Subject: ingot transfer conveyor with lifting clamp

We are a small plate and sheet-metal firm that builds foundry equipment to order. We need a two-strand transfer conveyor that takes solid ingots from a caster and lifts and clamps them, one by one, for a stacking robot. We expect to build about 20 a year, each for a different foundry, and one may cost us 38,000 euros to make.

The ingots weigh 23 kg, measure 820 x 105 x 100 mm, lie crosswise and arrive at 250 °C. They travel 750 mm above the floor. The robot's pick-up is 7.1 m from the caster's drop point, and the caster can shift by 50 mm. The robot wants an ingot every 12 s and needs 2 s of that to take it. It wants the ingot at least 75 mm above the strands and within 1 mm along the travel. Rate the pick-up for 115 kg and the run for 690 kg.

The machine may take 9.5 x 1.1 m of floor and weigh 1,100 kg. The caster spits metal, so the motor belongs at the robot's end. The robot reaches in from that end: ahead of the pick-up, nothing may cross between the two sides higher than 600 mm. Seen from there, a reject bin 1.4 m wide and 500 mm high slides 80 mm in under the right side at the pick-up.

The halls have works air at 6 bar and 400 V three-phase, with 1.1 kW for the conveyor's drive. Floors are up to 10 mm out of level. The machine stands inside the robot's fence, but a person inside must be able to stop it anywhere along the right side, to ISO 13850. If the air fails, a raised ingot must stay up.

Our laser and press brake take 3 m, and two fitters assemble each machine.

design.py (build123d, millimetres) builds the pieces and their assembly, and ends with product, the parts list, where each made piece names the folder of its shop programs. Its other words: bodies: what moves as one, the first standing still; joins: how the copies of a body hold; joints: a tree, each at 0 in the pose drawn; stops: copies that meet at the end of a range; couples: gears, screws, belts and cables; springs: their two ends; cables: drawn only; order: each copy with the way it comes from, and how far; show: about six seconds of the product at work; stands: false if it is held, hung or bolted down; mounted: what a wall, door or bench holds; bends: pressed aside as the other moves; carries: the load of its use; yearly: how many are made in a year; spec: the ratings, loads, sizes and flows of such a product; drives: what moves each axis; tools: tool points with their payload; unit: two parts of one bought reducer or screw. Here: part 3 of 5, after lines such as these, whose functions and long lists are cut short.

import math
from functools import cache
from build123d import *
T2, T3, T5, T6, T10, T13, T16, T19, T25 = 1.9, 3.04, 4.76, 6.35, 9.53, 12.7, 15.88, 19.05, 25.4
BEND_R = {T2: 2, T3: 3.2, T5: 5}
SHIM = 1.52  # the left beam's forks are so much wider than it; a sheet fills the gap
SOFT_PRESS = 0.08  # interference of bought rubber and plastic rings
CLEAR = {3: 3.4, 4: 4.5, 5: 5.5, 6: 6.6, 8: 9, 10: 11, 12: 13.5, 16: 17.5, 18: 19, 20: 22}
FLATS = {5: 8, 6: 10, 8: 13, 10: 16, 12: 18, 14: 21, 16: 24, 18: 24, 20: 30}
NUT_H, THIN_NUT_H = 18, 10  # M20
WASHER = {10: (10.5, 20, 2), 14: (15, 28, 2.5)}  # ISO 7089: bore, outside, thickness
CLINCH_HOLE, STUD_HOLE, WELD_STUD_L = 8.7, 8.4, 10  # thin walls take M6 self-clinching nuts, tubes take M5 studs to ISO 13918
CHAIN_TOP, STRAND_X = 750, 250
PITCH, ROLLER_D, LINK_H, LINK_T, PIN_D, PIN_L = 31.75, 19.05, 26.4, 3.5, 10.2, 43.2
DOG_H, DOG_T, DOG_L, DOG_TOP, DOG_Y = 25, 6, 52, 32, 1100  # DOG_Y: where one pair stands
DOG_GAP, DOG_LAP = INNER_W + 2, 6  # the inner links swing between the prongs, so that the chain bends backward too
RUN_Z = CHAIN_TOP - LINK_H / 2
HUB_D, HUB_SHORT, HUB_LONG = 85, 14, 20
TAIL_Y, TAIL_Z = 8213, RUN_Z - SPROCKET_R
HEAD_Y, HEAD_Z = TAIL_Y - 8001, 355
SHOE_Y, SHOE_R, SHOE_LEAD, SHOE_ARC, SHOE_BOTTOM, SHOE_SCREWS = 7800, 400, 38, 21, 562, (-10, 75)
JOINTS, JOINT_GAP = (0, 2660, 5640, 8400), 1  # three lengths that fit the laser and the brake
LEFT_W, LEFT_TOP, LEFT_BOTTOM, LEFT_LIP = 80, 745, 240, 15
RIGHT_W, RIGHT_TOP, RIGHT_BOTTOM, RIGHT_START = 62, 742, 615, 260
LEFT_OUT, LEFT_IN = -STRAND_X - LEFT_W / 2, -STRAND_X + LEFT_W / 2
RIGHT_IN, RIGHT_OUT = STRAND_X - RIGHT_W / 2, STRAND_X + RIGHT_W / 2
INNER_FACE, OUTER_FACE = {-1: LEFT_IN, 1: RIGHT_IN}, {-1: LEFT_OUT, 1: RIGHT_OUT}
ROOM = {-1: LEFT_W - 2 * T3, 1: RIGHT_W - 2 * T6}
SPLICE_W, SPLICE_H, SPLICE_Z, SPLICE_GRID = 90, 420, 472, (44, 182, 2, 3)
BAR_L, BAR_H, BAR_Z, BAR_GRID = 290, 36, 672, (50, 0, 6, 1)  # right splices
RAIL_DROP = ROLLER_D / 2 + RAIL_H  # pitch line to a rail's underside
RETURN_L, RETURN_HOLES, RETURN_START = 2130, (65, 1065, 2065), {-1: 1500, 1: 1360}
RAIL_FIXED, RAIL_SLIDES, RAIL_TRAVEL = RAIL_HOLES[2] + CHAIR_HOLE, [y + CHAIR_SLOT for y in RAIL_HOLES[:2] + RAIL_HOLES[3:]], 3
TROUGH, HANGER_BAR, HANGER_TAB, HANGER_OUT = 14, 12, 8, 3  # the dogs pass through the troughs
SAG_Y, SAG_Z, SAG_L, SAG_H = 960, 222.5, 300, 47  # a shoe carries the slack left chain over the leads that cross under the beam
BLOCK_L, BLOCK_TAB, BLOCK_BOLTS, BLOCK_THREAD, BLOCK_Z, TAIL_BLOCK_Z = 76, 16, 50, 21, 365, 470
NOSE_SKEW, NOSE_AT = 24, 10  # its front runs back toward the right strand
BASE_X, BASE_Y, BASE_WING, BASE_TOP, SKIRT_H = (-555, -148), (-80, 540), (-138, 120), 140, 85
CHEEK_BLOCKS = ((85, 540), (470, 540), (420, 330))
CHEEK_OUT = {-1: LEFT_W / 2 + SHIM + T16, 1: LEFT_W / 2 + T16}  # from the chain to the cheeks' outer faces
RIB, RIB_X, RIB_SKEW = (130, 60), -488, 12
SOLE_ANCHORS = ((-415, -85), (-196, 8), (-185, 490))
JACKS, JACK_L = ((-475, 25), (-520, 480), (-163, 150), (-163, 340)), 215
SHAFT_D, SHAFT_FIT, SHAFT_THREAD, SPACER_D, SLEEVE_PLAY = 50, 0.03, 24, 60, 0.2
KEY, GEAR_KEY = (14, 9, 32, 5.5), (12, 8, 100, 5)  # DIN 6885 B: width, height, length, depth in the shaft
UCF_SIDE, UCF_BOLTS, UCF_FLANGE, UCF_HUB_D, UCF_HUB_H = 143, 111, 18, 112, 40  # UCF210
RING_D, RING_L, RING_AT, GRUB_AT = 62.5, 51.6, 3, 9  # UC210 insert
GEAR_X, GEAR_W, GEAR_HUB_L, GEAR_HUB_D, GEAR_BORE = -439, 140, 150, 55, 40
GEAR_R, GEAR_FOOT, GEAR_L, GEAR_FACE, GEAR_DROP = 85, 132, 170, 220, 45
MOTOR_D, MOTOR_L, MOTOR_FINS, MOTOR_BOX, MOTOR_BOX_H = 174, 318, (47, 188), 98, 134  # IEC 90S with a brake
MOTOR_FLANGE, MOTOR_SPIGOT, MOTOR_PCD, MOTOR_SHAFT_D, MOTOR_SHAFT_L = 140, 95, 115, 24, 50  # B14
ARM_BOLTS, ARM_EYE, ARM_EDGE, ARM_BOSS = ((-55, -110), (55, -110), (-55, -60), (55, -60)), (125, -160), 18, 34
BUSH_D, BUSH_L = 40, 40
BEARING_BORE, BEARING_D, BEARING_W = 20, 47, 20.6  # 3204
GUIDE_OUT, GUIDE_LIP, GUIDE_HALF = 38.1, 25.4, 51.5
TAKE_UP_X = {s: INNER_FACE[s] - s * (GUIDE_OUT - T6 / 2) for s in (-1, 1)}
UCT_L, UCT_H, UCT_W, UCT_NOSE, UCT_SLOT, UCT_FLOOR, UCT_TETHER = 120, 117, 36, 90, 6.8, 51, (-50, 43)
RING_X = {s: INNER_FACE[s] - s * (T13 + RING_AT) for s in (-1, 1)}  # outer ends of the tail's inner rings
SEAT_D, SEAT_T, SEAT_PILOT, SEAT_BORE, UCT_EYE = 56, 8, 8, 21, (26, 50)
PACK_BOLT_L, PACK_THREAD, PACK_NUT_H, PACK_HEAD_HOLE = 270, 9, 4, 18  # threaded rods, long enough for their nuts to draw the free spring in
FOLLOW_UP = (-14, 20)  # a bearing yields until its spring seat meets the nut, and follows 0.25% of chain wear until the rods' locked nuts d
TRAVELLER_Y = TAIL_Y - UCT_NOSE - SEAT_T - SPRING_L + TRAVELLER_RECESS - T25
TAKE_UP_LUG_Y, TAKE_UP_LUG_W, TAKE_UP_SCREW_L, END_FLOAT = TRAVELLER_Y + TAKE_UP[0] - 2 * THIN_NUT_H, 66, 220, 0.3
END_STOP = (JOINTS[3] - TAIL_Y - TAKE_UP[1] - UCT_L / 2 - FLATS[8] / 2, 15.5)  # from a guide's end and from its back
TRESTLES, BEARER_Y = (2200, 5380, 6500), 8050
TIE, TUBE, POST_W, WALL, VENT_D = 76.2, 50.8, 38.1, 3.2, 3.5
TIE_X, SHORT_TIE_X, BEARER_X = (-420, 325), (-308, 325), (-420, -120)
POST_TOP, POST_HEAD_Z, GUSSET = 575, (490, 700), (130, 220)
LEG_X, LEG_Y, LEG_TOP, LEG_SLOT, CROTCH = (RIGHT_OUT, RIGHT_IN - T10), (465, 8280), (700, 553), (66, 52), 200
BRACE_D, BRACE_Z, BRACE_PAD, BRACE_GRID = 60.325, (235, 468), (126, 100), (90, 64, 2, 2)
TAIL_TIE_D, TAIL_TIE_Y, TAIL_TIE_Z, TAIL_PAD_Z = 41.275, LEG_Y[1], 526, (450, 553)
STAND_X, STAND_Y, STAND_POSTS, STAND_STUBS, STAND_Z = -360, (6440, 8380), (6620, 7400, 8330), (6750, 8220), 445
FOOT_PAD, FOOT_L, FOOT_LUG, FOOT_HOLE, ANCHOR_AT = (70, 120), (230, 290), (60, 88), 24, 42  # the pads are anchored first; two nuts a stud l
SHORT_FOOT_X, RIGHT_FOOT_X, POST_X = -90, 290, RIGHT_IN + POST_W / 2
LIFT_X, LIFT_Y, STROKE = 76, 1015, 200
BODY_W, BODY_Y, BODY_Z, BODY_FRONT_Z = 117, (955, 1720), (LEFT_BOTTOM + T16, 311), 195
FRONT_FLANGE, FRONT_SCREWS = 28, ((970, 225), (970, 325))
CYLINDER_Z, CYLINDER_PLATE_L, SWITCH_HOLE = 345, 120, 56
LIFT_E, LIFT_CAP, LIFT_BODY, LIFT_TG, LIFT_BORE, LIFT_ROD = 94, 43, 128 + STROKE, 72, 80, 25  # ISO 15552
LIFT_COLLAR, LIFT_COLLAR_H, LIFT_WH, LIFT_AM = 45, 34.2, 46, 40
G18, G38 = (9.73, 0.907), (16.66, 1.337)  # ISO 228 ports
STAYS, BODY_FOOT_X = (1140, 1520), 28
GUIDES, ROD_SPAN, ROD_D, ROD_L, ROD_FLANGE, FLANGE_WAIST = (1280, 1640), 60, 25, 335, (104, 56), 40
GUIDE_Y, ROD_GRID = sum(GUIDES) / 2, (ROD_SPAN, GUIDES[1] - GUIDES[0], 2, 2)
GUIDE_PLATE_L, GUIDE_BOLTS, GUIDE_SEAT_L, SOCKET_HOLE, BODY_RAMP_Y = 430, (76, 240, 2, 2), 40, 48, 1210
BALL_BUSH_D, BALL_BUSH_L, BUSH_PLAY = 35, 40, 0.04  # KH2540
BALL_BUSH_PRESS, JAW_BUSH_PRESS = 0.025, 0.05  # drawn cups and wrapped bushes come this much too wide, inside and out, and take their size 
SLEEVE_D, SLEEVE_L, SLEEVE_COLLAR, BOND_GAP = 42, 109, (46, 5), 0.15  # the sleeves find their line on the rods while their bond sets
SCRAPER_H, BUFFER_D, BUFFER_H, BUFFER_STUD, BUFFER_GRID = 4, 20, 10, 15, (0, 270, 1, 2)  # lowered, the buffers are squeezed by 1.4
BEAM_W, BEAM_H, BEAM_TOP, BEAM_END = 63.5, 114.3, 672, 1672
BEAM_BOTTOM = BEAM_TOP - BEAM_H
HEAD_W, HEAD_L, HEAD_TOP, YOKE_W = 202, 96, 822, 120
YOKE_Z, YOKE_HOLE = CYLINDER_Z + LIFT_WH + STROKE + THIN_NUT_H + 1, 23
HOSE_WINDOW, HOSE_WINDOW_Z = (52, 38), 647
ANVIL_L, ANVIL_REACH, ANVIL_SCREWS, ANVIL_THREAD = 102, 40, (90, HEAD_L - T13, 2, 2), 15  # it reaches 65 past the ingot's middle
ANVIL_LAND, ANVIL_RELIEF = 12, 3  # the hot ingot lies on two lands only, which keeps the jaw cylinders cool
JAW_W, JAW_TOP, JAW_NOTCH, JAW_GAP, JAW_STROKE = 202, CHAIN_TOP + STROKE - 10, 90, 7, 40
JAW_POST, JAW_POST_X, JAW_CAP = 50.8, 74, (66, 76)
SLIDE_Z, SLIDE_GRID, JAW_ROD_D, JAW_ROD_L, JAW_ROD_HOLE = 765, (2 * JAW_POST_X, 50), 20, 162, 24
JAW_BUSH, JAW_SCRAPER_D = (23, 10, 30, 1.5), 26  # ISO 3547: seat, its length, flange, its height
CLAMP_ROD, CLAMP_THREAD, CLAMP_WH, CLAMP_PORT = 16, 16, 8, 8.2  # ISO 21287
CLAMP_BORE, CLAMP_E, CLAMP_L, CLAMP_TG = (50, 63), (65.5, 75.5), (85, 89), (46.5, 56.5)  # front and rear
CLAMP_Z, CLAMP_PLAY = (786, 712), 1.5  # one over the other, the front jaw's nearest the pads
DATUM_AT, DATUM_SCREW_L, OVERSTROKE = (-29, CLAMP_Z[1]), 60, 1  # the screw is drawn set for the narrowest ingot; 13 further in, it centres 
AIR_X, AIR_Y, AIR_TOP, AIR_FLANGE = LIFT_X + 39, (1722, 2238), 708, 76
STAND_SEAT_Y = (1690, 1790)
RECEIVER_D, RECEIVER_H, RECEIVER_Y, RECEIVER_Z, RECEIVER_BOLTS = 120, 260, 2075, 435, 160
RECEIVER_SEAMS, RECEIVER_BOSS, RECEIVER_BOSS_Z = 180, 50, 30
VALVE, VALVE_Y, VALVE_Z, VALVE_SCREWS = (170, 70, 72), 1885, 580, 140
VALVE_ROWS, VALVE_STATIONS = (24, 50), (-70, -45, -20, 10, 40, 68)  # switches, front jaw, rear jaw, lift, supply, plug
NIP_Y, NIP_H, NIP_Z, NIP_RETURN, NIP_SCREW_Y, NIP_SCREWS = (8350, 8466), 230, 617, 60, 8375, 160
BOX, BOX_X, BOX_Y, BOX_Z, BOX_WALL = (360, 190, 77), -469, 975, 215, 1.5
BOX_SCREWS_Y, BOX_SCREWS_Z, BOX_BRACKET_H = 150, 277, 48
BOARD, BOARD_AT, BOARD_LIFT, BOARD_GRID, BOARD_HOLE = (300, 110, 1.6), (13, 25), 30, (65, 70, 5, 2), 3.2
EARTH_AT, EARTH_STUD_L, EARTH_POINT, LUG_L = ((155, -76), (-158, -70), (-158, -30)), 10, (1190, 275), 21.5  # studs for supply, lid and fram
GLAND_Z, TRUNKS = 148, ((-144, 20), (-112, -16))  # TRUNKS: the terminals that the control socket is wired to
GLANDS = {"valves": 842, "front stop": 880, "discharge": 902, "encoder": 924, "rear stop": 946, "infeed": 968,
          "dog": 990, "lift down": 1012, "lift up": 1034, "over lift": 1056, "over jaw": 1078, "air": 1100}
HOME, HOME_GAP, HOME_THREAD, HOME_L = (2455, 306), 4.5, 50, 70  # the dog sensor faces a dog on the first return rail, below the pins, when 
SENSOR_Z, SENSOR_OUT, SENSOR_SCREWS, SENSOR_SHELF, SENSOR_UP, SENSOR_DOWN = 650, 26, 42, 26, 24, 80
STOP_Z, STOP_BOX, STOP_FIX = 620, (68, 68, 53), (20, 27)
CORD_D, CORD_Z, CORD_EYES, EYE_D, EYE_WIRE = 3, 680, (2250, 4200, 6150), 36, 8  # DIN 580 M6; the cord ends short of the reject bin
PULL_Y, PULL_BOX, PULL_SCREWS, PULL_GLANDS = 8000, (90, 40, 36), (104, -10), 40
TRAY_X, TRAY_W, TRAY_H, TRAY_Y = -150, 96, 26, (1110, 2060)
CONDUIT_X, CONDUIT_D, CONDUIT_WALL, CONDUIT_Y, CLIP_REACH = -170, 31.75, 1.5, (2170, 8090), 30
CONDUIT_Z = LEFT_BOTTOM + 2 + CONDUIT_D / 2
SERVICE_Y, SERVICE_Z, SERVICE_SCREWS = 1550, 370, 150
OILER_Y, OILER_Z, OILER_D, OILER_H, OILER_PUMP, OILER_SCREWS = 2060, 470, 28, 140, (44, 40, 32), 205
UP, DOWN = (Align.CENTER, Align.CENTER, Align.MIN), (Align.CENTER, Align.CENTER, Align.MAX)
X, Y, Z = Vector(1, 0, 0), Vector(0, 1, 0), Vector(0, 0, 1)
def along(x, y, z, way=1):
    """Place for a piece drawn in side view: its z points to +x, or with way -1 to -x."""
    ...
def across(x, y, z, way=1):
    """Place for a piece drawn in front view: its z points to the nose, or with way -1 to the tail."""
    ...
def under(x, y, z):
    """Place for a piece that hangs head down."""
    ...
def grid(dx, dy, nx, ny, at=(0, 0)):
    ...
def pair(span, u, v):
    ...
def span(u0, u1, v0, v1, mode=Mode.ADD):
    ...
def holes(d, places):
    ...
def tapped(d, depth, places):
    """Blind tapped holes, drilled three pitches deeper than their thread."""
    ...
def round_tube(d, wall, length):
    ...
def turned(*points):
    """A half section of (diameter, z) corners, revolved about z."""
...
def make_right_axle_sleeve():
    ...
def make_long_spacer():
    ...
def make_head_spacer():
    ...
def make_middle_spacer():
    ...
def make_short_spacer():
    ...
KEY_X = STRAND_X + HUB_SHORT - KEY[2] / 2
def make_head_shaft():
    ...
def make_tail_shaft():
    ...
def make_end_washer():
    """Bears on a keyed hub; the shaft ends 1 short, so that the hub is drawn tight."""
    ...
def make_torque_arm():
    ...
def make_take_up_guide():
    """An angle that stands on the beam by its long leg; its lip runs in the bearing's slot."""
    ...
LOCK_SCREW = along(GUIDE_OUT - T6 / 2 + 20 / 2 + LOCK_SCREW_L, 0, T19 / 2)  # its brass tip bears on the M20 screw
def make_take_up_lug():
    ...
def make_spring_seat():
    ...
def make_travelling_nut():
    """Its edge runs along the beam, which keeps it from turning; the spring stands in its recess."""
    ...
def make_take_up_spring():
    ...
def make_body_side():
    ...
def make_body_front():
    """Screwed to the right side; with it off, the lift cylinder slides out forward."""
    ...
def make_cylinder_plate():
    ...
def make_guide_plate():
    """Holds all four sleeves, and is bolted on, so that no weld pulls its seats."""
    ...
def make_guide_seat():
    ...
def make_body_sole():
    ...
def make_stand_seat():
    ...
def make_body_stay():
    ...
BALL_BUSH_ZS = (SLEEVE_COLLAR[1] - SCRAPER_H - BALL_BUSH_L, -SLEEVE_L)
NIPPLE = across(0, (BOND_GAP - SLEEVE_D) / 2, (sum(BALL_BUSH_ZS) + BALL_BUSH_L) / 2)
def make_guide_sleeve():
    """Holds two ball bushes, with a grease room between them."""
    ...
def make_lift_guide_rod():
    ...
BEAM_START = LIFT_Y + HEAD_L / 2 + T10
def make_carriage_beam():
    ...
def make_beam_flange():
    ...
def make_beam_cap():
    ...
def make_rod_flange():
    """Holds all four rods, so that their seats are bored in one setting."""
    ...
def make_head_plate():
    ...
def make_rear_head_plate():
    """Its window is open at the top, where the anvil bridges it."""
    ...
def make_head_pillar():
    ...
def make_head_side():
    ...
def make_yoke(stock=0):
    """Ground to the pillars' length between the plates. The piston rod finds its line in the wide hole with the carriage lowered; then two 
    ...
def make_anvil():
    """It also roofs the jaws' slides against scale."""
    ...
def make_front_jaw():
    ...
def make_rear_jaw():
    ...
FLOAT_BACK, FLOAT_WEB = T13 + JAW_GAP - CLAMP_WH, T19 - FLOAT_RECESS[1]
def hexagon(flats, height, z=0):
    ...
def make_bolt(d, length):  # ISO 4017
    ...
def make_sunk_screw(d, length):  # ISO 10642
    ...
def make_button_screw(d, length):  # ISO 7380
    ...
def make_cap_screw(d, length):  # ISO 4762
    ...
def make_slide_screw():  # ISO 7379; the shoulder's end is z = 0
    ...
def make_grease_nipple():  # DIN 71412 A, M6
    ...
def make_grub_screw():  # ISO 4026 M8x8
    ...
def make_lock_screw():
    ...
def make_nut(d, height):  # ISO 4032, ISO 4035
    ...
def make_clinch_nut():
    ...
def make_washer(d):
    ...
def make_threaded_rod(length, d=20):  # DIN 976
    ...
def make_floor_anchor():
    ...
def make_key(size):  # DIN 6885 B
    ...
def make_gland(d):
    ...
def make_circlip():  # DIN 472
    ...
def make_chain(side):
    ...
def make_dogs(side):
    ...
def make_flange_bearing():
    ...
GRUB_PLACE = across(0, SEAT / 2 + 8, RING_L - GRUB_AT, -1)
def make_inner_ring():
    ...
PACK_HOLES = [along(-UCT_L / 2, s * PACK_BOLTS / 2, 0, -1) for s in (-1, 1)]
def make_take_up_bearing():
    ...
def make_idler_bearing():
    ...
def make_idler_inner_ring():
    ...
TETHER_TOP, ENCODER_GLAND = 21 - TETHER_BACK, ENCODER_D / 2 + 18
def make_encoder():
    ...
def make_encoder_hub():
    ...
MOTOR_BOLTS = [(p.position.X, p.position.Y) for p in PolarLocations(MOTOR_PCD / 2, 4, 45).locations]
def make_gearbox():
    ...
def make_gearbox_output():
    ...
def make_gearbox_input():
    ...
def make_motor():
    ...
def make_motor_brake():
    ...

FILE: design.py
def make_motor_cowl():
    with BuildPart() as cowl:
        add(turned((0, -MOTOR_L), (MOTOR_D - 16, -MOTOR_L), (MOTOR_D, 8 - MOTOR_L), (MOTOR_D, -MOTOR_FINS[1]), (MOTOR_D - 6, -MOTOR_FINS[1]), (MOTOR_D - 6, 9 - MOTOR_L), (MOTOR_D - 18, 3 - MOTOR_L), (0, 3 - MOTOR_L)))
        with BuildSketch(Plane.XY.offset(-MOTOR_L)):
            with PolarLocations(MOTOR_D / 4, 16):
                Rectangle(MOTOR_D / 4, 6)
        extrude(amount=3, mode=Mode.SUBTRACT)
    return cowl.part


def make_motor_shaft():
    with BuildPart() as shaft:
        with Locations((0, 0, MOTOR_SHAFT_L)):
            Cylinder(MOTOR_SHAFT_D / 2, MOTOR_SHAFT_L + MOTOR_L - 18, align=DOWN)
        with Locations((0, 0, MOTOR_SHAFT_L / 2)):
            Box(8, MOTOR_SHAFT_D / 2 + 3, 40, align=(Align.CENTER, Align.MIN, Align.CENTER))
        with Locations((0, 0, 36 - MOTOR_L)):
            with PolarLocations(0.2 * MOTOR_D, 7):
                Box(0.32 * MOTOR_D, 3, 28)  # fan
    return shaft.part


def make_scraper(rod, seat):
    """Drawn with its lip stretched onto the rod."""
    return round_tube(seat + SOFT_PRESS, (seat + SOFT_PRESS - rod) / 2, SCRAPER_H)


def make_lift_bush():
    return round_tube(BALL_BUSH_D + BALL_BUSH_PRESS, (BALL_BUSH_D - ROD_D - BUSH_PLAY) / 2, BALL_BUSH_L)  # balls and seals aren't drawn


def make_jaw_bush():
    seat, length, collar, height = JAW_BUSH
    inside, outside = JAW_ROD_D + JAW_BUSH_PRESS, seat + JAW_BUSH_PRESS
    return turned((inside, -height), (collar, -height), (collar, 0), (outside, 0), (outside, length - 0.8), (outside - 0.6, length), (inside, length))


def make_buffer():
    return turned((0, -BUFFER_STUD), (6, -BUFFER_STUD), (6, 0), (BUFFER_D, 0), (BUFFER_D - 3.2, BUFFER_H), (0, BUFFER_H))


def make_torque_bush():
    half, outside = BUSH_L / 2, BUSH_D + SOFT_PRESS
    return turned((16.2, -half), (24, -half), (outside, 4 - half), (outside, half - 4), (24, half), (16.2, half))


LIFT_PORTS = [across(0, LIFT_E / 2, z, -1) for z in (-LIFT_CAP / 2, LIFT_CAP / 2 - LIFT_BODY)]
CLAMP_PORTS = [[face(*at, z) for z in (-CLAMP_PORT, CLAMP_PORT - length)]  # sideways on the upper cylinder, downward on the lower
               for face, at, length in zip((along, across), ((CLAMP_E[0] / 2, 0), (0, -CLAMP_E[1] / 2)), CLAMP_L)]
SWITCH = (5, 5, 28)


def air_cylinder(side, length, cap, piston, rod, screws, thread, ports, port_d):
    with BuildPart() as body:
        with BuildSketch():
            RectangleRounded(side, side, side / 10)
        extrude(amount=-length)
        with Locations((0, 0, -cap)):
            Cylinder(piston / 2, length - 2 * cap, align=DOWN, mode=Mode.SUBTRACT)
            with GridLocations(side - SWITCH[0], 0, 2, 1):
                Box(*SWITCH[:2], length - 2 * cap, align=DOWN, mode=Mode.SUBTRACT)  # grooves for switches
        Cylinder(rod / 2 + 0.05, cap, align=DOWN, mode=Mode.SUBTRACT)
        with GridLocations(screws, screws, 2, 2):
            Cylinder(thread / 2, thread + 6, align=DOWN, mode=Mode.SUBTRACT)
        with Locations(*ports):
            Cylinder(port_d / 2, 9, align=DOWN, mode=Mode.SUBTRACT)
    return body.part


def make_lift_cylinder():
    with BuildPart() as body:
        add(air_cylinder(LIFT_E, LIFT_BODY, LIFT_CAP, LIFT_BORE, LIFT_ROD, LIFT_TG, 10, LIFT_PORTS, G38[0]))
        add(round_tube(LIFT_COLLAR, (LIFT_COLLAR - LIFT_ROD) / 2 - 0.05, LIFT_COLLAR_H))
    return body.part


def make_lift_piston():
    """Drawn run out."""
    low, shoulder = LIFT_CAP - LIFT_BODY + STROKE, LIFT_WH + STROKE
    return turned((0, low), (LIFT_BORE - 0.1, low), (LIFT_BORE - 0.1, -LIFT_CAP), (LIFT_ROD, -LIFT_CAP), (LIFT_ROD, shoulder), (20, shoulder), (20, shoulder + LIFT_AM), (0, shoulder + LIFT_AM))

def make_jaw_cylinder(n):
    return air_cylinder(CLAMP_E[n], CLAMP_L[n], 2 * CLAMP_PORT, CLAMP_BORE[n], CLAMP_ROD, CLAMP_TG[n], 8, CLAMP_PORTS[n], G18[0])


def make_jaw_piston(n, spare=0):
    """Drawn run in, but for its spare stroke."""
    d, low, high = CLAMP_BORE[n] - 0.1, 2 * CLAMP_PORT - CLAMP_L[n] + spare, -2 * CLAMP_PORT - JAW_STROKE
    return turned((0, low), (d, low), (d, high), (CLAMP_ROD, high), (CLAMP_ROD, CLAMP_WH), (10, CLAMP_WH), (10, CLAMP_WH - CLAMP_THREAD), (0, CLAMP_WH - CLAMP_THREAD))


def make_cylinder_switch():
    with BuildPart() as switch:
        Box(*SWITCH)
    return switch.part


def make_fitting(port, hose):
    with BuildPart() as fitting:
        add(turned((0, -6), (port[0], -6), (port[0], 0), (hose + 6, 1), (hose + 6, 3 * hose), (0, 3 * hose)))
        hexagon(round(port[0] + 3), 6)
        Hole(hose / 2 + 0.1)
    return fitting.part


def make_elbow(port, hose):
    """A throttle elbow; its hose leaves along +y."""
    with BuildPart() as elbow:
        add(turned((0, -6), (port[0], -6), (port[0], 0), (hose + 6, 1), (hose + 6, 3.5 * hose), (0, 3.5 * hose)))
        hexagon(round(port[0] + 3), 5)
        with Locations(across(0, 0, 2 * hose, -1)):
            Cylinder(hose / 2 + 2.5, 3 * hose, align=UP)
            Cylinder(hose / 2 + 0.1, 3 * hose, align=UP, mode=Mode.SUBTRACT)
        Cylinder(hose / 3, 4 * hose, mode=Mode.SUBTRACT)
    return elbow.part


def make_valve_block():
    with BuildPart() as block:
        Box(*VALVE, align=UP)
        with BuildSketch():
            span(-VALVE[0] / 2, VALVE[0] / 2, 0, VALVE[1] / 2 + 20)
            holes(CLEAR[6], pair(VALVE_SCREWS, 0, VALVE[1] / 2 + 10))
        extrude(amount=5)
        with Locations(*[(-y, VALVE[1] / 2, 14) for y in VALVE_STATIONS[1:5]]):
            Box(20, 34, VALVE[2] - 14, align=(Align.CENTER, Align.MIN, Align.MIN))  # the three valves and the dump valve
        with Locations(*[across(-y, -VALVE[1] / 2, x) for y in VALVE_STATIONS for x in VALVE_ROWS]):
            Cylinder(8, 10, align=UP)
            Cylinder(5.1, 10, align=UP, mode=Mode.SUBTRACT)
    return block.part


RECEIVER_X = AIR_X - RECEIVER_D / 2 - 3
RECEIVER_IN, RECEIVER_OUT = RECEIVER_Z - 75, RECEIVER_Z + 35


def make_air_receiver():
    with BuildPart() as tank:
        Cylinder(RECEIVER_D / 2, RECEIVER_H)
        fillet(tank.edges().filter_by(GeomType.CIRCLE), 0.3 * RECEIVER_D)
        with BuildSketch(Plane.YZ.offset(AIR_X - RECEIVER_X)):
            RectangleRounded(RECEIVER_BOLTS + 26, 44, 6)
            holes(CLEAR[6], pair(RECEIVER_BOLTS, 0, 0))
        extrude(amount=-6)
        with Locations(along(0, 0, RECEIVER_IN - RECEIVER_Z, -1), across(0, 0, RECEIVER_OUT - RECEIVER_Z)):
            Cylinder(9, RECEIVER_D / 2 + 16, align=UP)  # push-in ports
        Cylinder(7, RECEIVER_H / 2 + 16, align=DOWN)  # drain
        with Locations(*[(0, 0, s * RECEIVER_SEAMS / 2) for s in (-1, 1)]):
            Cylinder(RECEIVER_D / 2 + 1.5, 5)  # the ends' weld seams
        with Locations(along(0, 0, RECEIVER_BOSS_Z, -1)):
            Cylinder(RECEIVER_BOSS / 2, RECEIVER_D / 2 + 4, align=UP)  # inspection boss and plug
            Cylinder(RECEIVER_BOSS / 4, RECEIVER_D / 2 + 10, align=UP)
    return tank.part


def make_service_unit():
    with BuildPart() as unit:
        with BuildSketch():
            RectangleRounded(SERVICE_SCREWS + 20, 40, 5)
            holes(CLEAR[6], pair(SERVICE_SCREWS, 0, 0))
        extrude(amount=3)
        Box(120, 50, 62, align=UP)
        with Locations(across(30, 55, 35)):
            Cylinder(16, 40, align=UP)  # regulator knob
        with Locations(across(30, 0, 35)):
            Cylinder(22, 110, align=UP)  # filter bowl
        with Locations(across(-30, 0, 35)):
            Cylinder(8, 60, align=UP)  # plug of the pressure switch
        with Locations((-30, 0)):
            Cylinder(15, 80, align=UP)  # shut-off knob
        with Locations(along(0, 0, 35)):
            Cylinder(9, 132)  # inlet coupling and outlet
    return unit.part


def make_lubricator_pump():
    with BuildPart() as pump:
        with BuildSketch():
            RectangleRounded(OILER_D - 4, OILER_SCREWS + 20, 5)
            holes(CLEAR[6], grid(0, OILER_SCREWS, 1, 2))
        extrude(amount=3)
        with Locations((0, -OILER_H / 2)):
            Box(*OILER_PUMP, align=UP)
    return pump.part


def make_lubricator():
    with BuildPart() as cartridge:
        with Locations(across(0, OILER_PUMP[1] / 2, OILER_D / 2 + 3.5)):
            Cylinder(OILER_D / 2, OILER_H)
    return cartridge.part


def make_oil_nozzle():
    with BuildPart() as nozzle:
        add(turned((2, -34), (4, -34), (4, -7), (6, -7), (6, 0), (2, 0)))
        hexagon(FLATS[6], 16)
    return nozzle.part


def make_sensor():
    return turned((0, -SENSOR_DOWN), (9, -SENSOR_DOWN), (14, 14 - SENSOR_DOWN), (14, -45), (18, -45), (18, SENSOR_UP), (0, SENSOR_UP))


def make_dog_sensor():
    return turned((0, -HOME_L), (9, -HOME_L), (14, 10 - HOME_L), (14, -HOME_THREAD), (18, -HOME_THREAD), (18, 0), (0, 0))


PULL_ENTRIES = [(u, -PULL_BOX[1] / 2 - 20, EYE_D / 2) for u, _ in pair(PULL_GLANDS, 0, 0)]
PULL_EYE = (-PULL_BOX[0] / 2 - 25, 0, EYE_D / 2)


def make_pull_switch():
    with BuildPart() as switch:
        with BuildSketch():
            RectangleRounded(PULL_SCREWS[0] + 12, PULL_BOX[1], 4)
            holes(CLEAR[4], pair(PULL_SCREWS[0], 0, PULL_SCREWS[1]))
        extrude(amount=2.5)
        Box(*PULL_BOX, align=UP)
        with Locations(*[across(*p, -1) for p in PULL_ENTRIES]):
            Cylinder(10, 20, align=UP)  # glands
        with Locations(along(*PULL_EYE)):
            Cylinder(4, 25, align=UP)  # sprung plunger, which keeps the cord taut
    return switch.part


def open_box(length, width, height, wall):
    with BuildPart() as box:
        with BuildSketch():
            RectangleRounded(length, width, 4)
        extrude(amount=height)
        with Locations((0, 0, wall)):
            Box(length - 2 * wall, width - 2 * wall, height, align=UP, mode=Mode.SUBTRACT)
    return box.part


STOP_ENTRY = (0, -STOP_BOX[1] / 2 - 20, STOP_BOX[2] / 4)


def make_stop_base():
    with BuildPart() as base:
        add(open_box(*STOP_BOX[:2], STOP_BOX[2] / 2, 2.5))
        with Locations(across(*STOP_ENTRY, -1)):
            Cylinder(10, 20, align=UP)  # gland
        with Locations(*[(s * STOP_FIX[0], s * STOP_FIX[1]) for s in (-1, 1)]):
            Hole(CLEAR[4] / 2)
    return base.part


def make_stop_lid():
    return open_box(*STOP_BOX[:2], STOP_BOX[2] / 2, 2.5)


def make_stop_button():
    return turned((0, 0), (29.5, 0), (29.5, 11), (22, 11), (22, 20), (40, 22), (40, 34), (28, 39), (0, 39))


BOX_PLACE = along(BOX_X, BOX_Y, BOX_Z, -1)
GLAND_SEATS = [(16 if name == "valves" else 12, under(BOX_Y - y, GLAND_Z - BOX_Z, 0)) for name, y in GLANDS.items()]
MOTOR_SEAT, POWER_SEAT, CONTROL_SEAT = across(115, BOX[1] / 2, 52, -1), along(BOX[0] / 2, -55, 52), along(-BOX[0] / 2, BOARD_AT[1], BOARD_LIFT + 10, -1)
BOX_SEATS = GLAND_SEATS + [(20, MOTOR_SEAT), (20, POWER_SEAT), (32, CONTROL_SEAT)]
BOX_HOLES = [(s * BOX_SCREWS_Y, z - BOX_Z) for s in (-1, 1) for z in BOX_SCREW_ZS]
EARTH_STUDS = [Pos(*p, BOX_WALL) for p in EARTH_AT[:2]] + [under(*EARTH_AT[2], 0) * Rot(0, 0, 180)]
LID_STUD = under(*EARTH_AT[1], 0) * Rot(0, 0, 180)


def make_terminal_box():
    with BuildPart() as box:
        add(open_box(*BOX, BOX_WALL))
        for d, seat in BOX_SEATS:
            with Locations(seat):
                Cylinder(d / 2 + 3, 8, align=DOWN)
                Cylinder(d / 2, 8, align=DOWN, mode=Mode.SUBTRACT)
        with Locations(*grid(*BOARD_GRID, BOARD_AT)):
            Cylinder(3, BOARD_LIFT, align=UP)
        tapped(3, 8, [(*p, BOARD_LIFT) for p in grid(*BOARD_GRID, BOARD_AT)])
        with Locations(*[(*p, BOX[2]) for p in LID_SCREWS]):
            Box(14, 14, 14, align=DOWN)
        tapped(6, 9, [(*p, BOX[2]) for p in LID_SCREWS])
        with Locations(*EARTH_STUDS):
            Cylinder(3, EARTH_STUD_L, align=UP)
        with Locations(*BOX_HOLES):
            Hole(CLEAR[6] / 2)
    return box.part


LID_SCREWS = grid(BOX[0] - 17, BOX[1] - 17, 2, 2)


def make_box_lid():
    with BuildPart() as lid:  # its rim and foamed-in gasket aren't drawn
        with BuildSketch():
            RectangleRounded(*BOX[:2], 4)
            holes(CLEAR[6], LID_SCREWS)
        extrude(amount=BOX_WALL)
        with Locations(LID_STUD):
            Cylinder(3, EARTH_STUD_L, align=UP)
    return lid.part


def make_socket(d):
    with BuildPart() as socket:
        add(turned((d - 5, -8), (d, -8), (d, 0), (d + 3, 1), (d + 3, 24), (d - 1, 24), (d - 1, 12), (0, 12), (0, 0), (d - 5, 0)))
        hexagon(d + 6, 5)
        with Locations((d / 2 - 1, 0, 12)):
            Box(3, 2.5, 12, align=UP)  # key
    return socket.part


def make_conduit():
    return round_tube(CONDUIT_D, CONDUIT_WALL, CONDUIT_Y[1] - CONDUIT_Y[0])


def make_conduit_bush():
    mouth, grip = CONDUIT_D - 4 * CONDUIT_WALL, CONDUIT_D - SOFT_PRESS
    return turned((grip, -10), (CONDUIT_D + 3, -10), (CONDUIT_D + 3, 3), (mouth + 2, 3), (mouth, 2), (mouth, 0), (grip, 0))


def make_conduit_clip():
    r = CONDUIT_Z - LEFT_BOTTOM
    with BuildPart() as clip:
        with BuildSketch():
            Circle(r)
            span(0, CLIP_REACH + 9, -r, 2 - r)
            holes(CONDUIT_D, [(0, 0)])
        extrude(amount=10, both=True)
        with Locations(across(CLIP_REACH, -r, 0)):
            Cylinder(STUD_HOLE / 2, 6, mode=Mode.SUBTRACT)
    return clip.part


# ---------------------------------------------------------------- where the groups stand

SIDES = (-1, 1)
TIE_Z = LEFT_BOTTOM - TIE / 2
SILL_TOP = LEFT_BOTTOM - TIE
STAY_Z = sum(BODY_Z) / 2
TIE_FEET = [(SHORT_FOOT_X, TRESTLES[0]), (RIGHT_FOOT_X, TRESTLES[0]), (STAND_X, TRESTLES[1]), (RIGHT_FOOT_X, TRESTLES[1]), (RIGHT_FOOT_X, TRESTLES[2])]
SILL_FEET = [(STAND_X, y) for y in (TRESTLES[2], BEARER_Y)]
LEG_FEET = [(x + T10 / 2, y) for x, y in zip(LEG_X, LEG_Y)]
LIFT_FEET = [(LIFT_X + BODY_FOOT_X, y) for y in STAYS]
# Each foot, with the heights of the two faces that its nuts clamp
FEET = ([(*p, SILL_TOP - T13, LEFT_BOTTOM + T13) for p in TIE_FEET] + [(*p, SILL_TOP - TUBE - T13, LEFT_BOTTOM + T13) for p in SILL_FEET]
        + [(*p, CROTCH - T13, CROTCH) for p in LEG_FEET] + [(*p, BODY_Z[0] - T13, BODY_Z[0]) for p in LIFT_FEET])
LUGS = [Location((x, y, low), 90 if (x, y) in SILL_FEET else 0) for x, y, low, _ in FEET if (x, y) not in LIFT_FEET] + [Pos(*p, LEFT_BOTTOM) for p in TIE_FEET + SILL_FEET]
CLEAT_X = {-1: LEFT_OUT - SHIM, 1: LEFT_IN}
CLEATS = ([along(CLEAT_X[s], y, LEFT_BOTTOM, s) for y in (*TRESTLES, BEARER_Y) for s in SIDES]
          + [along(CLEAT_X[-1], y, 2 * BLOCK_Z - LEFT_BOTTOM, -1) * Rot(0, 0, 180) for y in STAND_STUBS] + [along(LEFT_IN, y, LEFT_BOTTOM) for y in STAYS])
HEAD = in_mesh(-1, 3, 0)
TAIL = along(0, TAIL_Y, TAIL_Z) * Rot(0, 0, 90)
IDLERS = [in_mesh(-1, 1, -STRAND_X), in_mesh(-1, 2, -STRAND_X), in_mesh(1, 1, STRAND_X)]
HEAD_BEARINGS = [along(-STRAND_X + s * CHEEK_OUT[s], HEAD_Y, HEAD_Z, s) for s in SIDES]
RINGS = [place * Pos(0, 0, RING_AT) for place in HEAD_BEARINGS] + [along(RING_X[s], TAIL_Y, TAIL_Z, -s) for s in SIDES]
WASHERS = [along(GEAR_X - GEAR_HUB_L / 2, HEAD_Y, HEAD_Z, -1)] + [along(s * (STRAND_X + HUB_SHORT), TAIL_Y, TAIL_Z, s) for s in SIDES]
GEARBOX = along(GEAR_X, HEAD_Y, HEAD_Z)
MOTOR = across(GEAR_X, HEAD_Y + GEAR_FACE, HEAD_Z - GEAR_DROP)
EYE = GEARBOX * Pos(*ARM_EYE, -(GEAR_W + T13) / 2)
ENCODER = along(RING_X[-1] + RING_L, TAIL_Y, TAIL_Z)
SPRINGS = [across(TAKE_UP_X[s], TAIL_Y - UCT_NOSE, TAIL_Z) for s in SIDES]
PACK_RODS = [along(TAKE_UP_X[s], TAIL_Y, TAIL_Z) * hole for s in SIDES for hole in PACK_HOLES]
PACK_SPAN = TAIL_Y - UCT_L / 2 - TRAVELLER_Y + FOLLOW_UP[1]  # from a bearing to the pair of nuts on each of its rods
TAKE_UP_LUGS = [across(INNER_FACE[s], TAKE_UP_LUG_Y - T19 * (s > 0), TAIL_Z, -s) for s in SIDES]
LEAD_SCREWS = [across(TAKE_UP_X[s], TAKE_UP_LUG_Y, TAIL_Z) for s in SIDES]
END_STOPS = [along(INNER_FACE[s] - s * GUIDE_OUT, JOINTS[3] - END_STOP[0], TAIL_Z + GUIDE_HALF + GUIDE_LIP - END_STOP[1], -s) for s in SIDES]
LIFT = Pos(LIFT_X, LIFT_Y, CYLINDER_Z)
LIFT_SWITCHES = [LIFT * Pos((SWITCH[0] - LIFT_E) / 2, 0, -LIFT_BODY / 2 + s * STROKE / 2) for s in SIDES]
RODS = [p for y in GUIDES for p in pair(ROD_SPAN, LIFT_X, y)]
SLEEVES = [Location((x, y, BODY_Z[1] + T19), 180 if y > GUIDE_Y else 0) for x, y in RODS]
HEAD_PLATES = [across(LIFT_X, LIFT_Y - way * (HEAD_L / 2 - T13), 0, way) for way in (1, -1)]  # front, rear
JAWS = [place * Pos(0, 0, T13 + JAW_GAP) for place in HEAD_PLATES]
CLAMPS = [place * Pos(0, z) for place, z in zip(HEAD_PLATES, CLAMP_Z)]
JAW_FITTING = CLAMPS[1] * CLAMP_PORTS[1][0]
JAW_ELBOWS = [CLAMPS[0] * CLAMP_PORTS[0][1], CLAMPS[1] * CLAMP_PORTS[1][1], CLAMPS[0] * CLAMP_PORTS[0][0] * Rot(0, 0, 90)]
ROD_ENDS = [place * Pos(0, z, FLOAT_WEB) for place, z in zip(JAWS, CLAMP_Z)]
DATUM = JAWS[1] * Pos(*DATUM_AT)
POSTS_Y = LIFT_Y - HEAD_L / 2 - JAW_GAP - T19 - JAW_POST / 2
CAPS_Y = LIFT_Y - HEAD_L / 2 - JAW_GAP - JAW_CAP[1] / 2
BOARD_PLACE = BOX_PLACE * Pos(*BOARD_AT, BOARD_LIFT)
STOPS = [along(x, y, STOP_Z) for x, y in zip((RIGHT_OUT + T10, RIGHT_OUT), LEG_Y)]
EYES = [place * across(0, SENSOR_SHELF, SENSOR_OUT, -1) for place in SENSOR_PLACES]
DOG_SENSOR = along(DOG_GAP / 2 + DOG_T + HOME_GAP - STRAND_X, *HOME, -1)
PULL_SWITCH = along(CORD_X, PULL_Y, CORD_Z)
WELD_STUDS = [Pos(CONDUIT_X + CLIP_REACH, y, LEFT_BOTTOM) for y in (*TRESTLES, BEARER_Y)] + [Pos(TRAY_X, y, STAY_Z + TUBE / 2) for y in STAYS]
EARTHS = [BOX_PLACE * stud for stud in (*EARTH_STUDS, Pos(0, 0, BOX[2]) * LID_STUD)] + [along(LEFT_OUT, *EARTH_POINT, -1) * Rot(0, 0, 180)]
NIP_GUARDS = [along(LEFT_OUT, NIP_SCREW_Y, NIP_Z) * Rot(180, 0, 0), along(RIGHT_OUT, NIP_SCREW_Y, NIP_Z)]


def key_place(key, d, at):
    return Location(Plane((d / 2 - key[3], 0, at), x_dir=Z, z_dir=X))


def guide_place(side, level):
    start = TAKE_UP_LUG_Y if side == level else JOINTS[3]
    return Location(Plane((INNER_FACE[side] - side * GUIDE_OUT, start, TAIL_Z + level * (GUIDE_HALF + GUIDE_LIP)), x_dir=X * side, z_dir=Y * side * level))


def copies(piece, places):
    return [place * piece for place in places]


if __name__ == "__main__":
    assembly = Compound(children=[
        along(LEFT_OUT, JOINTS[0], 0) * make_left_head_outer(),  # Left head outer-1
        along(LEFT_IN - T3, JOINTS[0], 0) * make_left_head_inner(),  # Left head inner-1
        along(LEFT_OUT, JOINTS[1], 0) * make_left_middle_outer(),  # Left middle outer-1
        along(LEFT_IN - T3, JOINTS[1], 0) * make_left_middle_inner(),  # Left middle inner-1
        along(LEFT_OUT, JOINTS[2], 0) * make_left_tail_outer(),  # Left tail outer-1
        along(LEFT_IN - T3, JOINTS[2], 0) * make_left_tail_inner(),  # Left tail inner-1
        along(RIGHT_OUT - T6, JOINTS[0], 0) * make_right_head_outer(),  # Right head outer-1
        along(RIGHT_IN, JOINTS[0], 0) * make_right_head_inner(),  # Right head inner-1
        along(RIGHT_OUT - T6, JOINTS[1], 0) * make_right_middle_outer(),  # Right middle outer-1
        along(RIGHT_IN, JOINTS[1], 0) * make_right_middle_inner(),  # Right middle inner-1
        along(RIGHT_OUT - T6, JOINTS[2], 0) * make_right_tail_outer(),  # Right tail outer-1
        along(RIGHT_IN, JOINTS[2], 0) * make_right_tail_inner(),  # Right tail inner-1
        *copies(make_left_chair(), [Pos(-STRAND_X, y, CHAIR_Z - T10 / 2) for y in CHAIRS]),  # Left chair
        *copies(make_right_chair(), [Pos(STRAND_X, y, CHAIR_Z - T10 / 2) for y in CHAIRS]),  # Right chair
        *copies(make_left_hanger(), [RETURN_BED[-1] * across(0, y + T10 / 2, 0) for y in HANGERS[-1]]),  # Left hanger
        *copies(make_right_hanger(), [RETURN_BED[1] * across(0, y + T10 / 2, 0) for y in HANGERS[1]]),  # Right hanger
        *copies(make_sag_hanger(), [across(-STRAND_X, y + T10 / 2, z) for y, z in SAG_HANGERS]),  # Sag hanger
        *copies(make_bolting_block(), [Pos(-STRAND_X, y, z - T25 / 2) for y, z in BLOCKS[-1]]),  # Bolting block
        *copies(make_narrow_block(), [Pos(STRAND_X, y, z - T25 / 2) for y, z in BLOCKS[1]]),  # Narrow block
        *copies(make_clinch_nut(), [along(LEFT_OUT + T3, *p) for p in OUTER_NUTS]),  # Outer web nut
        *copies(make_clinch_nut(), [along(LEFT_IN - T3, *p, -1) for p in INNER_NUTS]),  # Inner web nut
        *copies(make_shoe_bearer(), [Pos(STRAND_X, SHOE_Y + y, SHOE_BOTTOM - T13) for y in SHOE_SCREWS]),  # Shoe bearer
        *copies(make_splice_plate(), [along(s * ROOM[-1] / 2 - STRAND_X, y, SPLICE_Z, -s) for s in SIDES for y in JOINTS[1:3]]),  # Splice plate
        *copies(make_bolt(8, 12), [along(s * LEFT_W / 2 - STRAND_X, *p, s) for s in SIDES for p in SPLICE_HOLES]),  # Left splice bolt
        *copies(make_splice_bar(), [along(s * ROOM[1] / 2 + STRAND_X, y, BAR_Z, -s) for s in SIDES for y in JOINTS[1:3]]),  # Splice bar
        *copies(make_bolt(10, 20), [along(s * RIGHT_W / 2 + STRAND_X, *p, s) for s in SIDES for p in BAR_HOLES]),  # Right splice bolt
        *copies(make_wear_rail(), [Pos(s * STRAND_X, y, RUN_Z - RAIL_DROP) for s in SIDES for y in RAILS]),  # Wear rail
        *copies(make_sunk_screw(5, 30), [Pos(s * STRAND_X, y + RAIL_FIXED, RUN_Z - ROLLER_D / 2) for s in SIDES for y in RAILS]),  # Rail screw
        *copies(make_slide_screw(), [under(s * STRAND_X, y + at, RUN_Z - RAIL_DROP) for s in SIDES for y in RAILS for at in RAIL_SLIDES]),  # Slide screw
        *copies(make_return_rail(), [RETURN_BED[s] * Pos(0, y, 0) for s in SIDES for y in RETURNS[s]]),  # Return rail
        *copies(make_bolt(5, 40), [RETURN_BED[s] * under(0, y + RETURN_HOLES[0], -TROUGH - HANGER_BAR) for s in SIDES for y in RETURNS[s]]),  # Return screw
        *copies(make_hand_cover(), [along(LEFT_IN, *p) for p in HAND_HOLES]),  # Hand cover
        *copies(make_button_screw(6, 10), [along(LEFT_IN + T2, *p) for p in HAND_NUTS]),  # Hand cover screw
        along(STRAND_X - T16 / 2, SHOE_Y, SHOE_BOTTOM) * make_return_shoe(),  # Return shoe-1
        *copies(make_button_screw(6, 25), [under(STRAND_X, SHOE_Y + y, SHOE_BOTTOM - T13) for y in SHOE_SCREWS]),  # Shoe screw
        along(-STRAND_X - T16 / 2, SAG_Y, SAG_Z) * make_sag_shoe(),  # Sag shoe-1
        Pos(-STRAND_X, *SAG_HANGERS[0]) * under(0, 0, -TROUGH - HANGER_BAR) * make_bolt(5, 35),  # Sag screw-1

        Location() * make_sole_plate(),  # Sole plate-1
        *copies(make_threaded_rod(JACK_L), [Pos(*p, JACK_L) for p in JACKS]),  # Jack stud
        *copies(make_nut(20, NUT_H), [Pos(*p, z) for z in (BASE_TOP - T10 - NUT_H, BASE_TOP) for p in JACKS]),  # Jack nut
        Pos(0, 0, BASE_TOP - T10) * make_pedestal_base(),  # Pedestal base-1
        along(BASE_X[0], 0, 0) * make_pedestal_skirt(),  # Pedestal skirt-1
        along(LEFT_OUT - SHIM - T16, 0, 0) * make_outer_cheek(),  # Outer cheek-1
        along(LEFT_OUT - SHIM, 0, 0) * make_cheek_shim(),  # Cheek shim-1
        along(LEFT_IN, 0, 0) * make_inner_cheek(),  # Inner cheek-1
        Location((-STRAND_X, NOSE_AT, 0), NOSE_SKEW) * across(0, 0, 0) * make_nose_plate(),  # Nose plate-1
        Location((RIB_X, nose_y(RIB_X), BASE_TOP), RIB_SKEW) * along(-T6, 0, 0) * make_pedestal_rib(),  # Pedestal rib-1
        along(EYE.position.X + BUSH_L / 2, EYE.position.Y, BASE_TOP) * make_torque_lug(),  # Torque lug-1
        *copies(make_bolt(12, 35), [along(s * CHEEK_OUT[s] - STRAND_X, *p, s) for s in SIDES for at in CHEEK_BLOCKS for p in pair(BLOCK_BOLTS, *at)]),  # Cheek bolt

        along(SHORT_TIE_X[0], TRESTLES[0], TIE_Z) * make_short_tie(),  # Short tie-1
        *copies(make_cross_tie(), [along(TIE_X[0], y, TIE_Z) for y in TRESTLES[1:]]),  # Cross tie
        along(BEARER_X[0], BEARER_Y, TIE_Z) * make_tail_bearer(),  # Tail bearer-1
        *copies(make_post(), [Pos(POST_X, y, LEFT_BOTTOM) for y in TRESTLES]),  # Post
        *copies(make_post_head(), [along(RIGHT_IN, y, 0, -1) for y in TRESTLES]),  # Post head
        *copies(make_post_ledge(), [along(RIGHT_IN, y, POST_TOP) for y in TRESTLES]),  # Post ledge
        *copies(make_bolt(12, 30), [along(RIGHT_IN - T10, *p, -1) for p in POST_HOLES]),  # Post bolt
        across(RIGHT_IN, TRESTLES[2] + T6 / 2, LEFT_BOTTOM) * make_gusset(),  # Gusset-1
        *copies(make_cleat(), CLEATS),  # Cleat
        *copies(make_cleat_shim(), [place * Pos(0, 0, -SHIM) for place in CLEATS if place.position.X < LEFT_OUT]),  # Cleat shim
        *copies(make_bolt(12, 25), [place * Pos(*p, T6) for place in CLEATS for p in pair(BLOCK_BOLTS, 0, BLOCK_Z - LEFT_BOTTOM)]),  # Cleat bolt
        across(STAND_X, STAND_Y[0], SILL_TOP - TUBE / 2, -1) * make_stand_sill(),  # Stand sill-1
        across(STAND_X, STAND_POSTS[0] - TUBE, STAND_Z, -1) * make_stand_rail(),  # Stand rail-1
        *copies(make_stand_post(), [Pos(STAND_X, y, SILL_TOP) for y in STAND_POSTS]),  # Stand post
        *copies(make_stand_stub(), [along(STAND_X + TUBE / 2, y, STAND_Z) for y in STAND_STUBS]),  # Stand stub
        along(LEG_X[0], LEG_Y[0], 0) * make_forked_leg(),  # Forked leg-1
        along(LEG_X[1], LEG_Y[1], 0) * make_rear_leg(),  # Rear leg-1
        *copies(make_bolt(12, 30), [along(RIGHT_OUT + T10, *p) for p in LEG_TOP_HOLES]),  # Leg bolt

        Location(Plane((LEFT_IN + T16 + T10, LEG_Y[0], BRACE_Z[0]), x_dir=BRACE_RUN.cross(Y), z_dir=BRACE_RUN)) * make_front_brace(),  # Front brace-1
        along(LEFT_IN + T16, LEG_Y[0], BRACE_Z[0]) * make_brace_pad(),  # Brace pad-1
        *copies(make_bolt(10, 20), [along(LEFT_IN + T16 + T10, *p) for p in grid(*BRACE_GRID, (LEG_Y[0], BRACE_Z[0]))]),  # Brace bolt
        along(LEFT_IN + T10, TAIL_TIE_Y, TAIL_TIE_Z) * make_tail_tie(),  # Tail tie-1
        along(LEFT_IN, TAIL_TIE_Y, 0) * make_tail_tie_pad(),  # Tail tie pad-1
        *copies(make_bolt(12, 30), [along(INNER_FACE[s] - s * T10, *p, -s) for s in SIDES for p in TAIL_PAD_BOLTS]),  # Tie bolt
        *copies(make_foot_lug(), LUGS),  # Foot lug
        *copies(make_foot_pad(), [Pos(x, y) for x, y, *_ in FEET]),  # Foot pad
        *copies(make_threaded_rod(FOOT_L[0]), [Pos(*p, FOOT_L[0]) for p in LEG_FEET]),  # Foot stud
        *copies(make_threaded_rod(FOOT_L[1]), [Pos(*p, FOOT_L[1]) for p in TIE_FEET + SILL_FEET + LIFT_FEET]),  # Long foot stud
        *copies(make_nut(20, NUT_H), [under(x, y, low) for x, y, low, _ in FEET] + [Pos(x, y, high) for x, y, _, high in FEET]),  # Foot nut
        *copies(make_floor_anchor(), [Pos(x, y + ANCHOR_AT) for x, y, *_ in FEET] + [Pos(*p) for p in SOLE_ANCHORS]),  # Floor anchor

        *copies(make_chain(-1), [along(-STRAND_X, 0, 0)]),  # Left chain
        *copies(make_dogs(-1), [along(-STRAND_X, 0, 0)]),  # Left dogs
        *copies(make_chain(1), [along(STRAND_X, 0, 0)]),  # Right chain
        *copies(make_dogs(1), [along(STRAND_X, 0, 0)]),  # Right dogs
        HEAD * make_head_shaft(),  # Head shaft-1
        TAIL * make_tail_shaft(),  # Tail shaft-1
        *copies(make_sprocket(), [HEAD * Pos(0, 0, -STRAND_X), TAIL * Pos(0, 0, -STRAND_X), TAIL * under(0, 0, STRAND_X)]),  # Sprocket
        *copies(make_key(KEY), [shaft * key_place(KEY, SHAFT_D, s * KEY_X) for shaft, s in ((HEAD, -1), (TAIL, -1), (TAIL, 1))]),  # Sprocket key
        HEAD * key_place(GEAR_KEY, GEAR_BORE, GEAR_X) * make_key(GEAR_KEY),  # Gearbox key-1
        RINGS[0] * under(0, 0, 0) * make_long_spacer(),  # Long spacer-1
        RINGS[1] * under(0, 0, 0) * make_head_spacer(),  # Head spacer-1
        RINGS[2] * under(0, 0, 0) * make_middle_spacer(),  # Middle spacer-1
        RINGS[3] * under(0, 0, 0) * make_short_spacer(),  # Short spacer-1
        *copies(make_end_washer(), WASHERS),  # End washer
        *copies(make_sunk_screw(10, 25), [place * Pos(0, 0, T6) for place in WASHERS]),  # End screw
        *copies(make_flange_bearing(), HEAD_BEARINGS),  # Head bearing
        *copies(make_washer(14), [place * Pos(*p, UCF_FLANGE) for place in HEAD_BEARINGS for p in grid(UCF_BOLTS, UCF_BOLTS, 2, 2)]),  # Bearing washer
        *copies(make_bolt(14, 35), [place * Pos(*p, UCF_FLANGE + WASHER[14][2]) for place in HEAD_BEARINGS for p in grid(UCF_BOLTS, UCF_BOLTS, 2, 2)]),  # Bearing bolt
        *copies(make_inner_ring(), RINGS[:2]),  # Head inner ring
        *copies(make_take_up_bearing(), [along(TAKE_UP_X[s], TAIL_Y, TAIL_Z) for s in SIDES]),  # Take-up bearing
        *copies(make_inner_ring(), RINGS[2:]),  # Tail inner ring
        *copies(make_grub_screw(), [place * GRUB_PLACE for place in RINGS]),  # Grub screw
        *copies(make_nose_idler(), IDLERS[::2]),  # Nose idler
        IDLERS[1] * make_snub_idler(),  # Snub idler-1
        *copies(make_idler_bearing(), [place * Pos(0, 0, -BEARING_W / 2) for place in IDLERS]),  # Idler bearing
        *copies(make_idler_inner_ring(), [place * Pos(0, 0, -BEARING_W / 2) for place in IDLERS]),  # Idler inner ring
        *copies(make_circlip(), [place * Pos(0, 0, BEARING_W / 2) for place in IDLERS]),  # Circlip
        *copies(make_left_axle(), IDLERS[:2]),  # Left axle
        IDLERS[2] * make_right_axle(),  # Right axle-1
        *copies(make_left_axle_sleeve(), [place * Pos(0, 0, BEARING_W / 2) for place in IDLERS[:2]]),  # Left axle sleeve
        IDLERS[2] * Pos(0, 0, BEARING_W / 2) * make_right_axle_sleeve(),  # Right axle sleeve-1
        *copies(make_bolt(12, 20), [along(*(place.position + X * s * w / 2), s) for place, w in zip(IDLERS, (LEFT_W, LEFT_W, RIGHT_W)) for s in SIDES]),  # Axle bolt

        GEARBOX * make_gearbox(),  # Gearbox-1
        HEAD * Pos(0, 0, GEAR_X) * make_gearbox_output(),  # Gearbox output-1
        MOTOR * make_gearbox_input(),  # Gearbox input-1
        MOTOR * make_motor(),  # Motor-1
        MOTOR * make_motor_brake(),  # Motor brake-1
        MOTOR * make_motor_cowl(),  # Motor cowl-1
        MOTOR * make_motor_shaft(),  # Motor shaft-1
        *copies(make_bolt(8, 20), [MOTOR * Pos(*p, 10) for p in MOTOR_BOLTS]),  # Motor bolt
        GEARBOX * Pos(0, 0, -GEAR_W / 2 - T13) * make_torque_arm(),  # Torque arm-1
        *copies(make_bolt(10, 25), [GEARBOX * under(*p, -GEAR_W / 2 - T13) for p in ARM_BOLTS]),  # Arm bolt
        EYE * make_torque_bush(),  # Torque bush-1
        EYE * under(0, 0, -BUSH_L / 2) * make_bolt(16, 60),  # Torque bolt-1

        *copies(make_take_up_guide(), [guide_place(s, level) for s in SIDES for level in SIDES]),  # Take-up guide
        *copies(make_take_up_lug(), TAKE_UP_LUGS),  # Take-up lug
        *copies(make_lock_screw(), [place * LOCK_SCREW for place in TAKE_UP_LUGS]),  # Lock screw
        *copies(make_bolt(20, TAKE_UP_SCREW_L), [place * Pos(0, 0, T19 + END_FLOAT) for place in LEAD_SCREWS]),  # Take-up screw
        *copies(make_nut(20, THIN_NUT_H), [place * under(0, 0, -k * THIN_NUT_H) for k in (0, 1) for place in LEAD_SCREWS]),  # Thrust nut
        *copies(make_travelling_nut(), [across(TAKE_UP_X[s], TRAVELLER_Y, TAIL_Z, -1) for s in SIDES]),  # Travelling nut
        *copies(make_take_up_spring(), [place * Pos(0, 0, SEAT_T) for place in SPRINGS]),  # Take-up spring
        *copies(make_spring_seat(), SPRINGS),  # Spring seat
        *copies(make_threaded_rod(PACK_BOLT_L, 8), [place * Pos(0, 0, PACK_BOLT_L - PACK_THREAD) for place in PACK_RODS]),  # Spring bolt
        *copies(make_nut(8, PACK_NUT_H), [place * Pos(0, 0, z) for z in (0, PACK_SPAN, PACK_SPAN + PACK_NUT_H) for place in PACK_RODS]),  # Spring bolt nut
        *copies(make_cap_screw(8, 12), END_STOPS),  # End stop screw
        ENCODER * make_encoder(),  # Encoder-1
        ENCODER * make_encoder_hub(),  # Encoder hub-1
        ENCODER * Pos(*UCT_TETHER, TETHER_TOP) * make_button_screw(6, 30),  # Tether screw-1

        *copies(make_body_side(), [along(x, 0, 0) for x in (LIFT_X - BODY_W / 2, LIFT_X + BODY_W / 2 - T6)]),  # Body side
        across(LIFT_X, BODY_Y[0] - BEND_R[T3], 0) * make_body_front(),  # Body front-1
        *copies(make_button_screw(6, 10), [along(LIFT_X + BODY_W / 2 + T3, *p) for p in FRONT_SCREWS]),  # Front screw
        LIFT * make_cylinder_plate(),  # Cylinder plate-1
        *copies(make_guide_seat(), [Pos(LIFT_X, GUIDE_Y + s * GUIDE_BOLTS[1] / 2, BODY_Z[1] - T13) for s in SIDES]),  # Guide seat
        Pos(LIFT_X, GUIDE_Y, BODY_Z[1]) * make_guide_plate(),  # Guide plate-1
        *copies(make_bolt(10, 35), [Pos(*p, BODY_Z[1] + T19) for p in grid(*GUIDE_BOLTS, (LIFT_X, GUIDE_Y))]),  # Guide bolt
        *copies(make_body_sole(), [Pos(LIFT_X, y, BODY_Z[0] - T13) for y in STAYS]),  # Body sole
        *copies(make_body_stay(), [along(LEFT_IN + T6, y, STAY_Z) for y in STAYS]),  # Body stay
        Pos(LIFT_X, STAND_SEAT_Y[0], BODY_Z[0] - T13) * make_stand_seat(),  # Stand seat-1
        *copies(make_guide_sleeve(), SLEEVES),  # Guide sleeve
        *copies(make_lift_bush(), [place * Pos(0, 0, z) for z in BALL_BUSH_ZS for place in SLEEVES]),  # Lift bush
        *copies(make_grease_nipple(), [place * NIPPLE for place in SLEEVES]),  # Grease nipple
        *copies(make_scraper(ROD_D, BALL_BUSH_D), [place * Pos(0, 0, SLEEVE_COLLAR[1] - SCRAPER_H) for place in SLEEVES]),  # Scraper
        LIFT * make_lift_cylinder(),  # Lift cylinder-1
        LIFT * make_lift_piston(),  # Lift piston-1
        *copies(make_sunk_screw(10, 25), [LIFT * Pos(*p, T10) for p in grid(LIFT_TG, LIFT_TG, 2, 2)]),  # Lift cylinder screw
        LIFT * LIFT_PORTS[0] * make_fitting(G38, 8),  # Lift fitting-1
        LIFT * LIFT_PORTS[1] * make_elbow(G38, 8),  # Lift elbow-1
        *copies(make_cylinder_switch(), LIFT_SWITCHES),  # Lift switch
        across(LIFT_X, BEAM_START, BEAM_TOP - BEAM_H / 2, -1) * make_carriage_beam(),  # Carriage beam-1
        HEAD_PLATES[1] * Pos(0, 0, T13) * make_beam_flange(),  # Beam flange-1
        across(LIFT_X, BEAM_END, BEAM_TOP - BEAM_H / 2, -1) * make_beam_cap(),  # Beam cap-1
        across(LIFT_X, BEAM_END + T10, HOSE_WINDOW_Z, -1) * make_gland(32),  # Hose gland-1
        Pos(LIFT_X, GUIDE_Y, BEAM_BOTTOM - T19) * make_rod_flange(),  # Rod flange-1
        *copies(make_lift_guide_rod(), [Pos(*p, BEAM_BOTTOM - T19) for p in RODS]),  # Lift guide rod
        *copies(make_buffer(), [under(*p, BEAM_BOTTOM - T19) for p in grid(*BUFFER_GRID, (LIFT_X, GUIDE_Y))]),  # Buffer
        HEAD_PLATES[0] * make_head_plate(),  # Head plate-1
        HEAD_PLATES[1] * make_rear_head_plate(),  # Rear head plate-1
        *copies(make_head_pillar(), [across(LIFT_X + x, LIFT_Y, z) for x, z in PILLARS]),  # Head pillar
        *copies(make_sunk_screw(8, 25), [HEAD_PLATES[0] * Pos(*p, T13) for p in HEAD_HOLES]),  # Head screw
        *copies(make_bolt(8, 35), [HEAD_PLATES[1] * Pos(*p, T13 + T10) for p in HEAD_HOLES]),  # Flange bolt
        along(LIFT_X - HEAD_W / 2, LIFT_Y, 0) * make_head_side(),  # Head side-1
        Pos(LIFT_X, LIFT_Y, YOKE_Z) * make_yoke(),  # Yoke-1
        *copies(make_nut(20, THIN_NUT_H), [under(LIFT_X, LIFT_Y, YOKE_Z), Pos(LIFT_X, LIFT_Y, YOKE_Z + T16)]),  # Piston nut
        Pos(LIFT_X, LIFT_Y, HEAD_TOP) * make_anvil(),  # Anvil-1
        *copies(make_sunk_screw(5, 20), [Pos(*p, HEAD_TOP + T13 - ANVIL_RELIEF) for p in grid(*ANVIL_SCREWS, (LIFT_X, LIFT_Y))]),  # Anvil screw

        *copies(make_jaw_bush(), [place * Pos(*p) for place in HEAD_PLATES for p in SLIDES]),  # Jaw bush
        *copies(make_scraper(JAW_ROD_D - BUSH_PLAY, JAW_SCRAPER_D), [place * Pos(*p, JAW_BUSH[1]) for place in HEAD_PLATES for p in SLIDES]),  # Jaw scraper
        CLAMPS[0] * make_jaw_cylinder(0),  # Jaw cylinder-1
        CLAMPS[0] * make_jaw_piston(0),  # Jaw piston-1
        CLAMPS[1] * make_jaw_cylinder(1),  # Datum cylinder-1
        CLAMPS[1] * make_jaw_piston(1, OVERSTROKE),  # Datum piston-1
        *copies(make_sunk_screw(8, 25), [place * Pos(*p, T13) for place, screws in zip(HEAD_PLATES, CLAMP_SCREWS) for p in screws]),  # Jaw cylinder screw
        JAW_FITTING * make_fitting(G18, 6),  # Jaw fitting-1
        *copies(make_elbow(G18, 6), JAW_ELBOWS),  # Jaw elbow
        *copies(make_cylinder_switch(), [place * Pos((SWITCH[0] - side) / 2, 0, -length / 2) for place, side, length in zip(CLAMPS, CLAMP_E, CLAMP_L)]),  # Jaw switch
        JAWS[0] * make_front_jaw(),  # Front jaw-1
        JAWS[1] * make_rear_jaw(),  # Rear jaw-1
        DATUM * Pos(0, 0, DATUM_SCREW_L - JAW_GAP) * make_bolt(10, DATUM_SCREW_L),  # Datum screw-1
        DATUM * Pos(0, 0, T19) * make_nut(10, 8.4),  # Datum nut-1
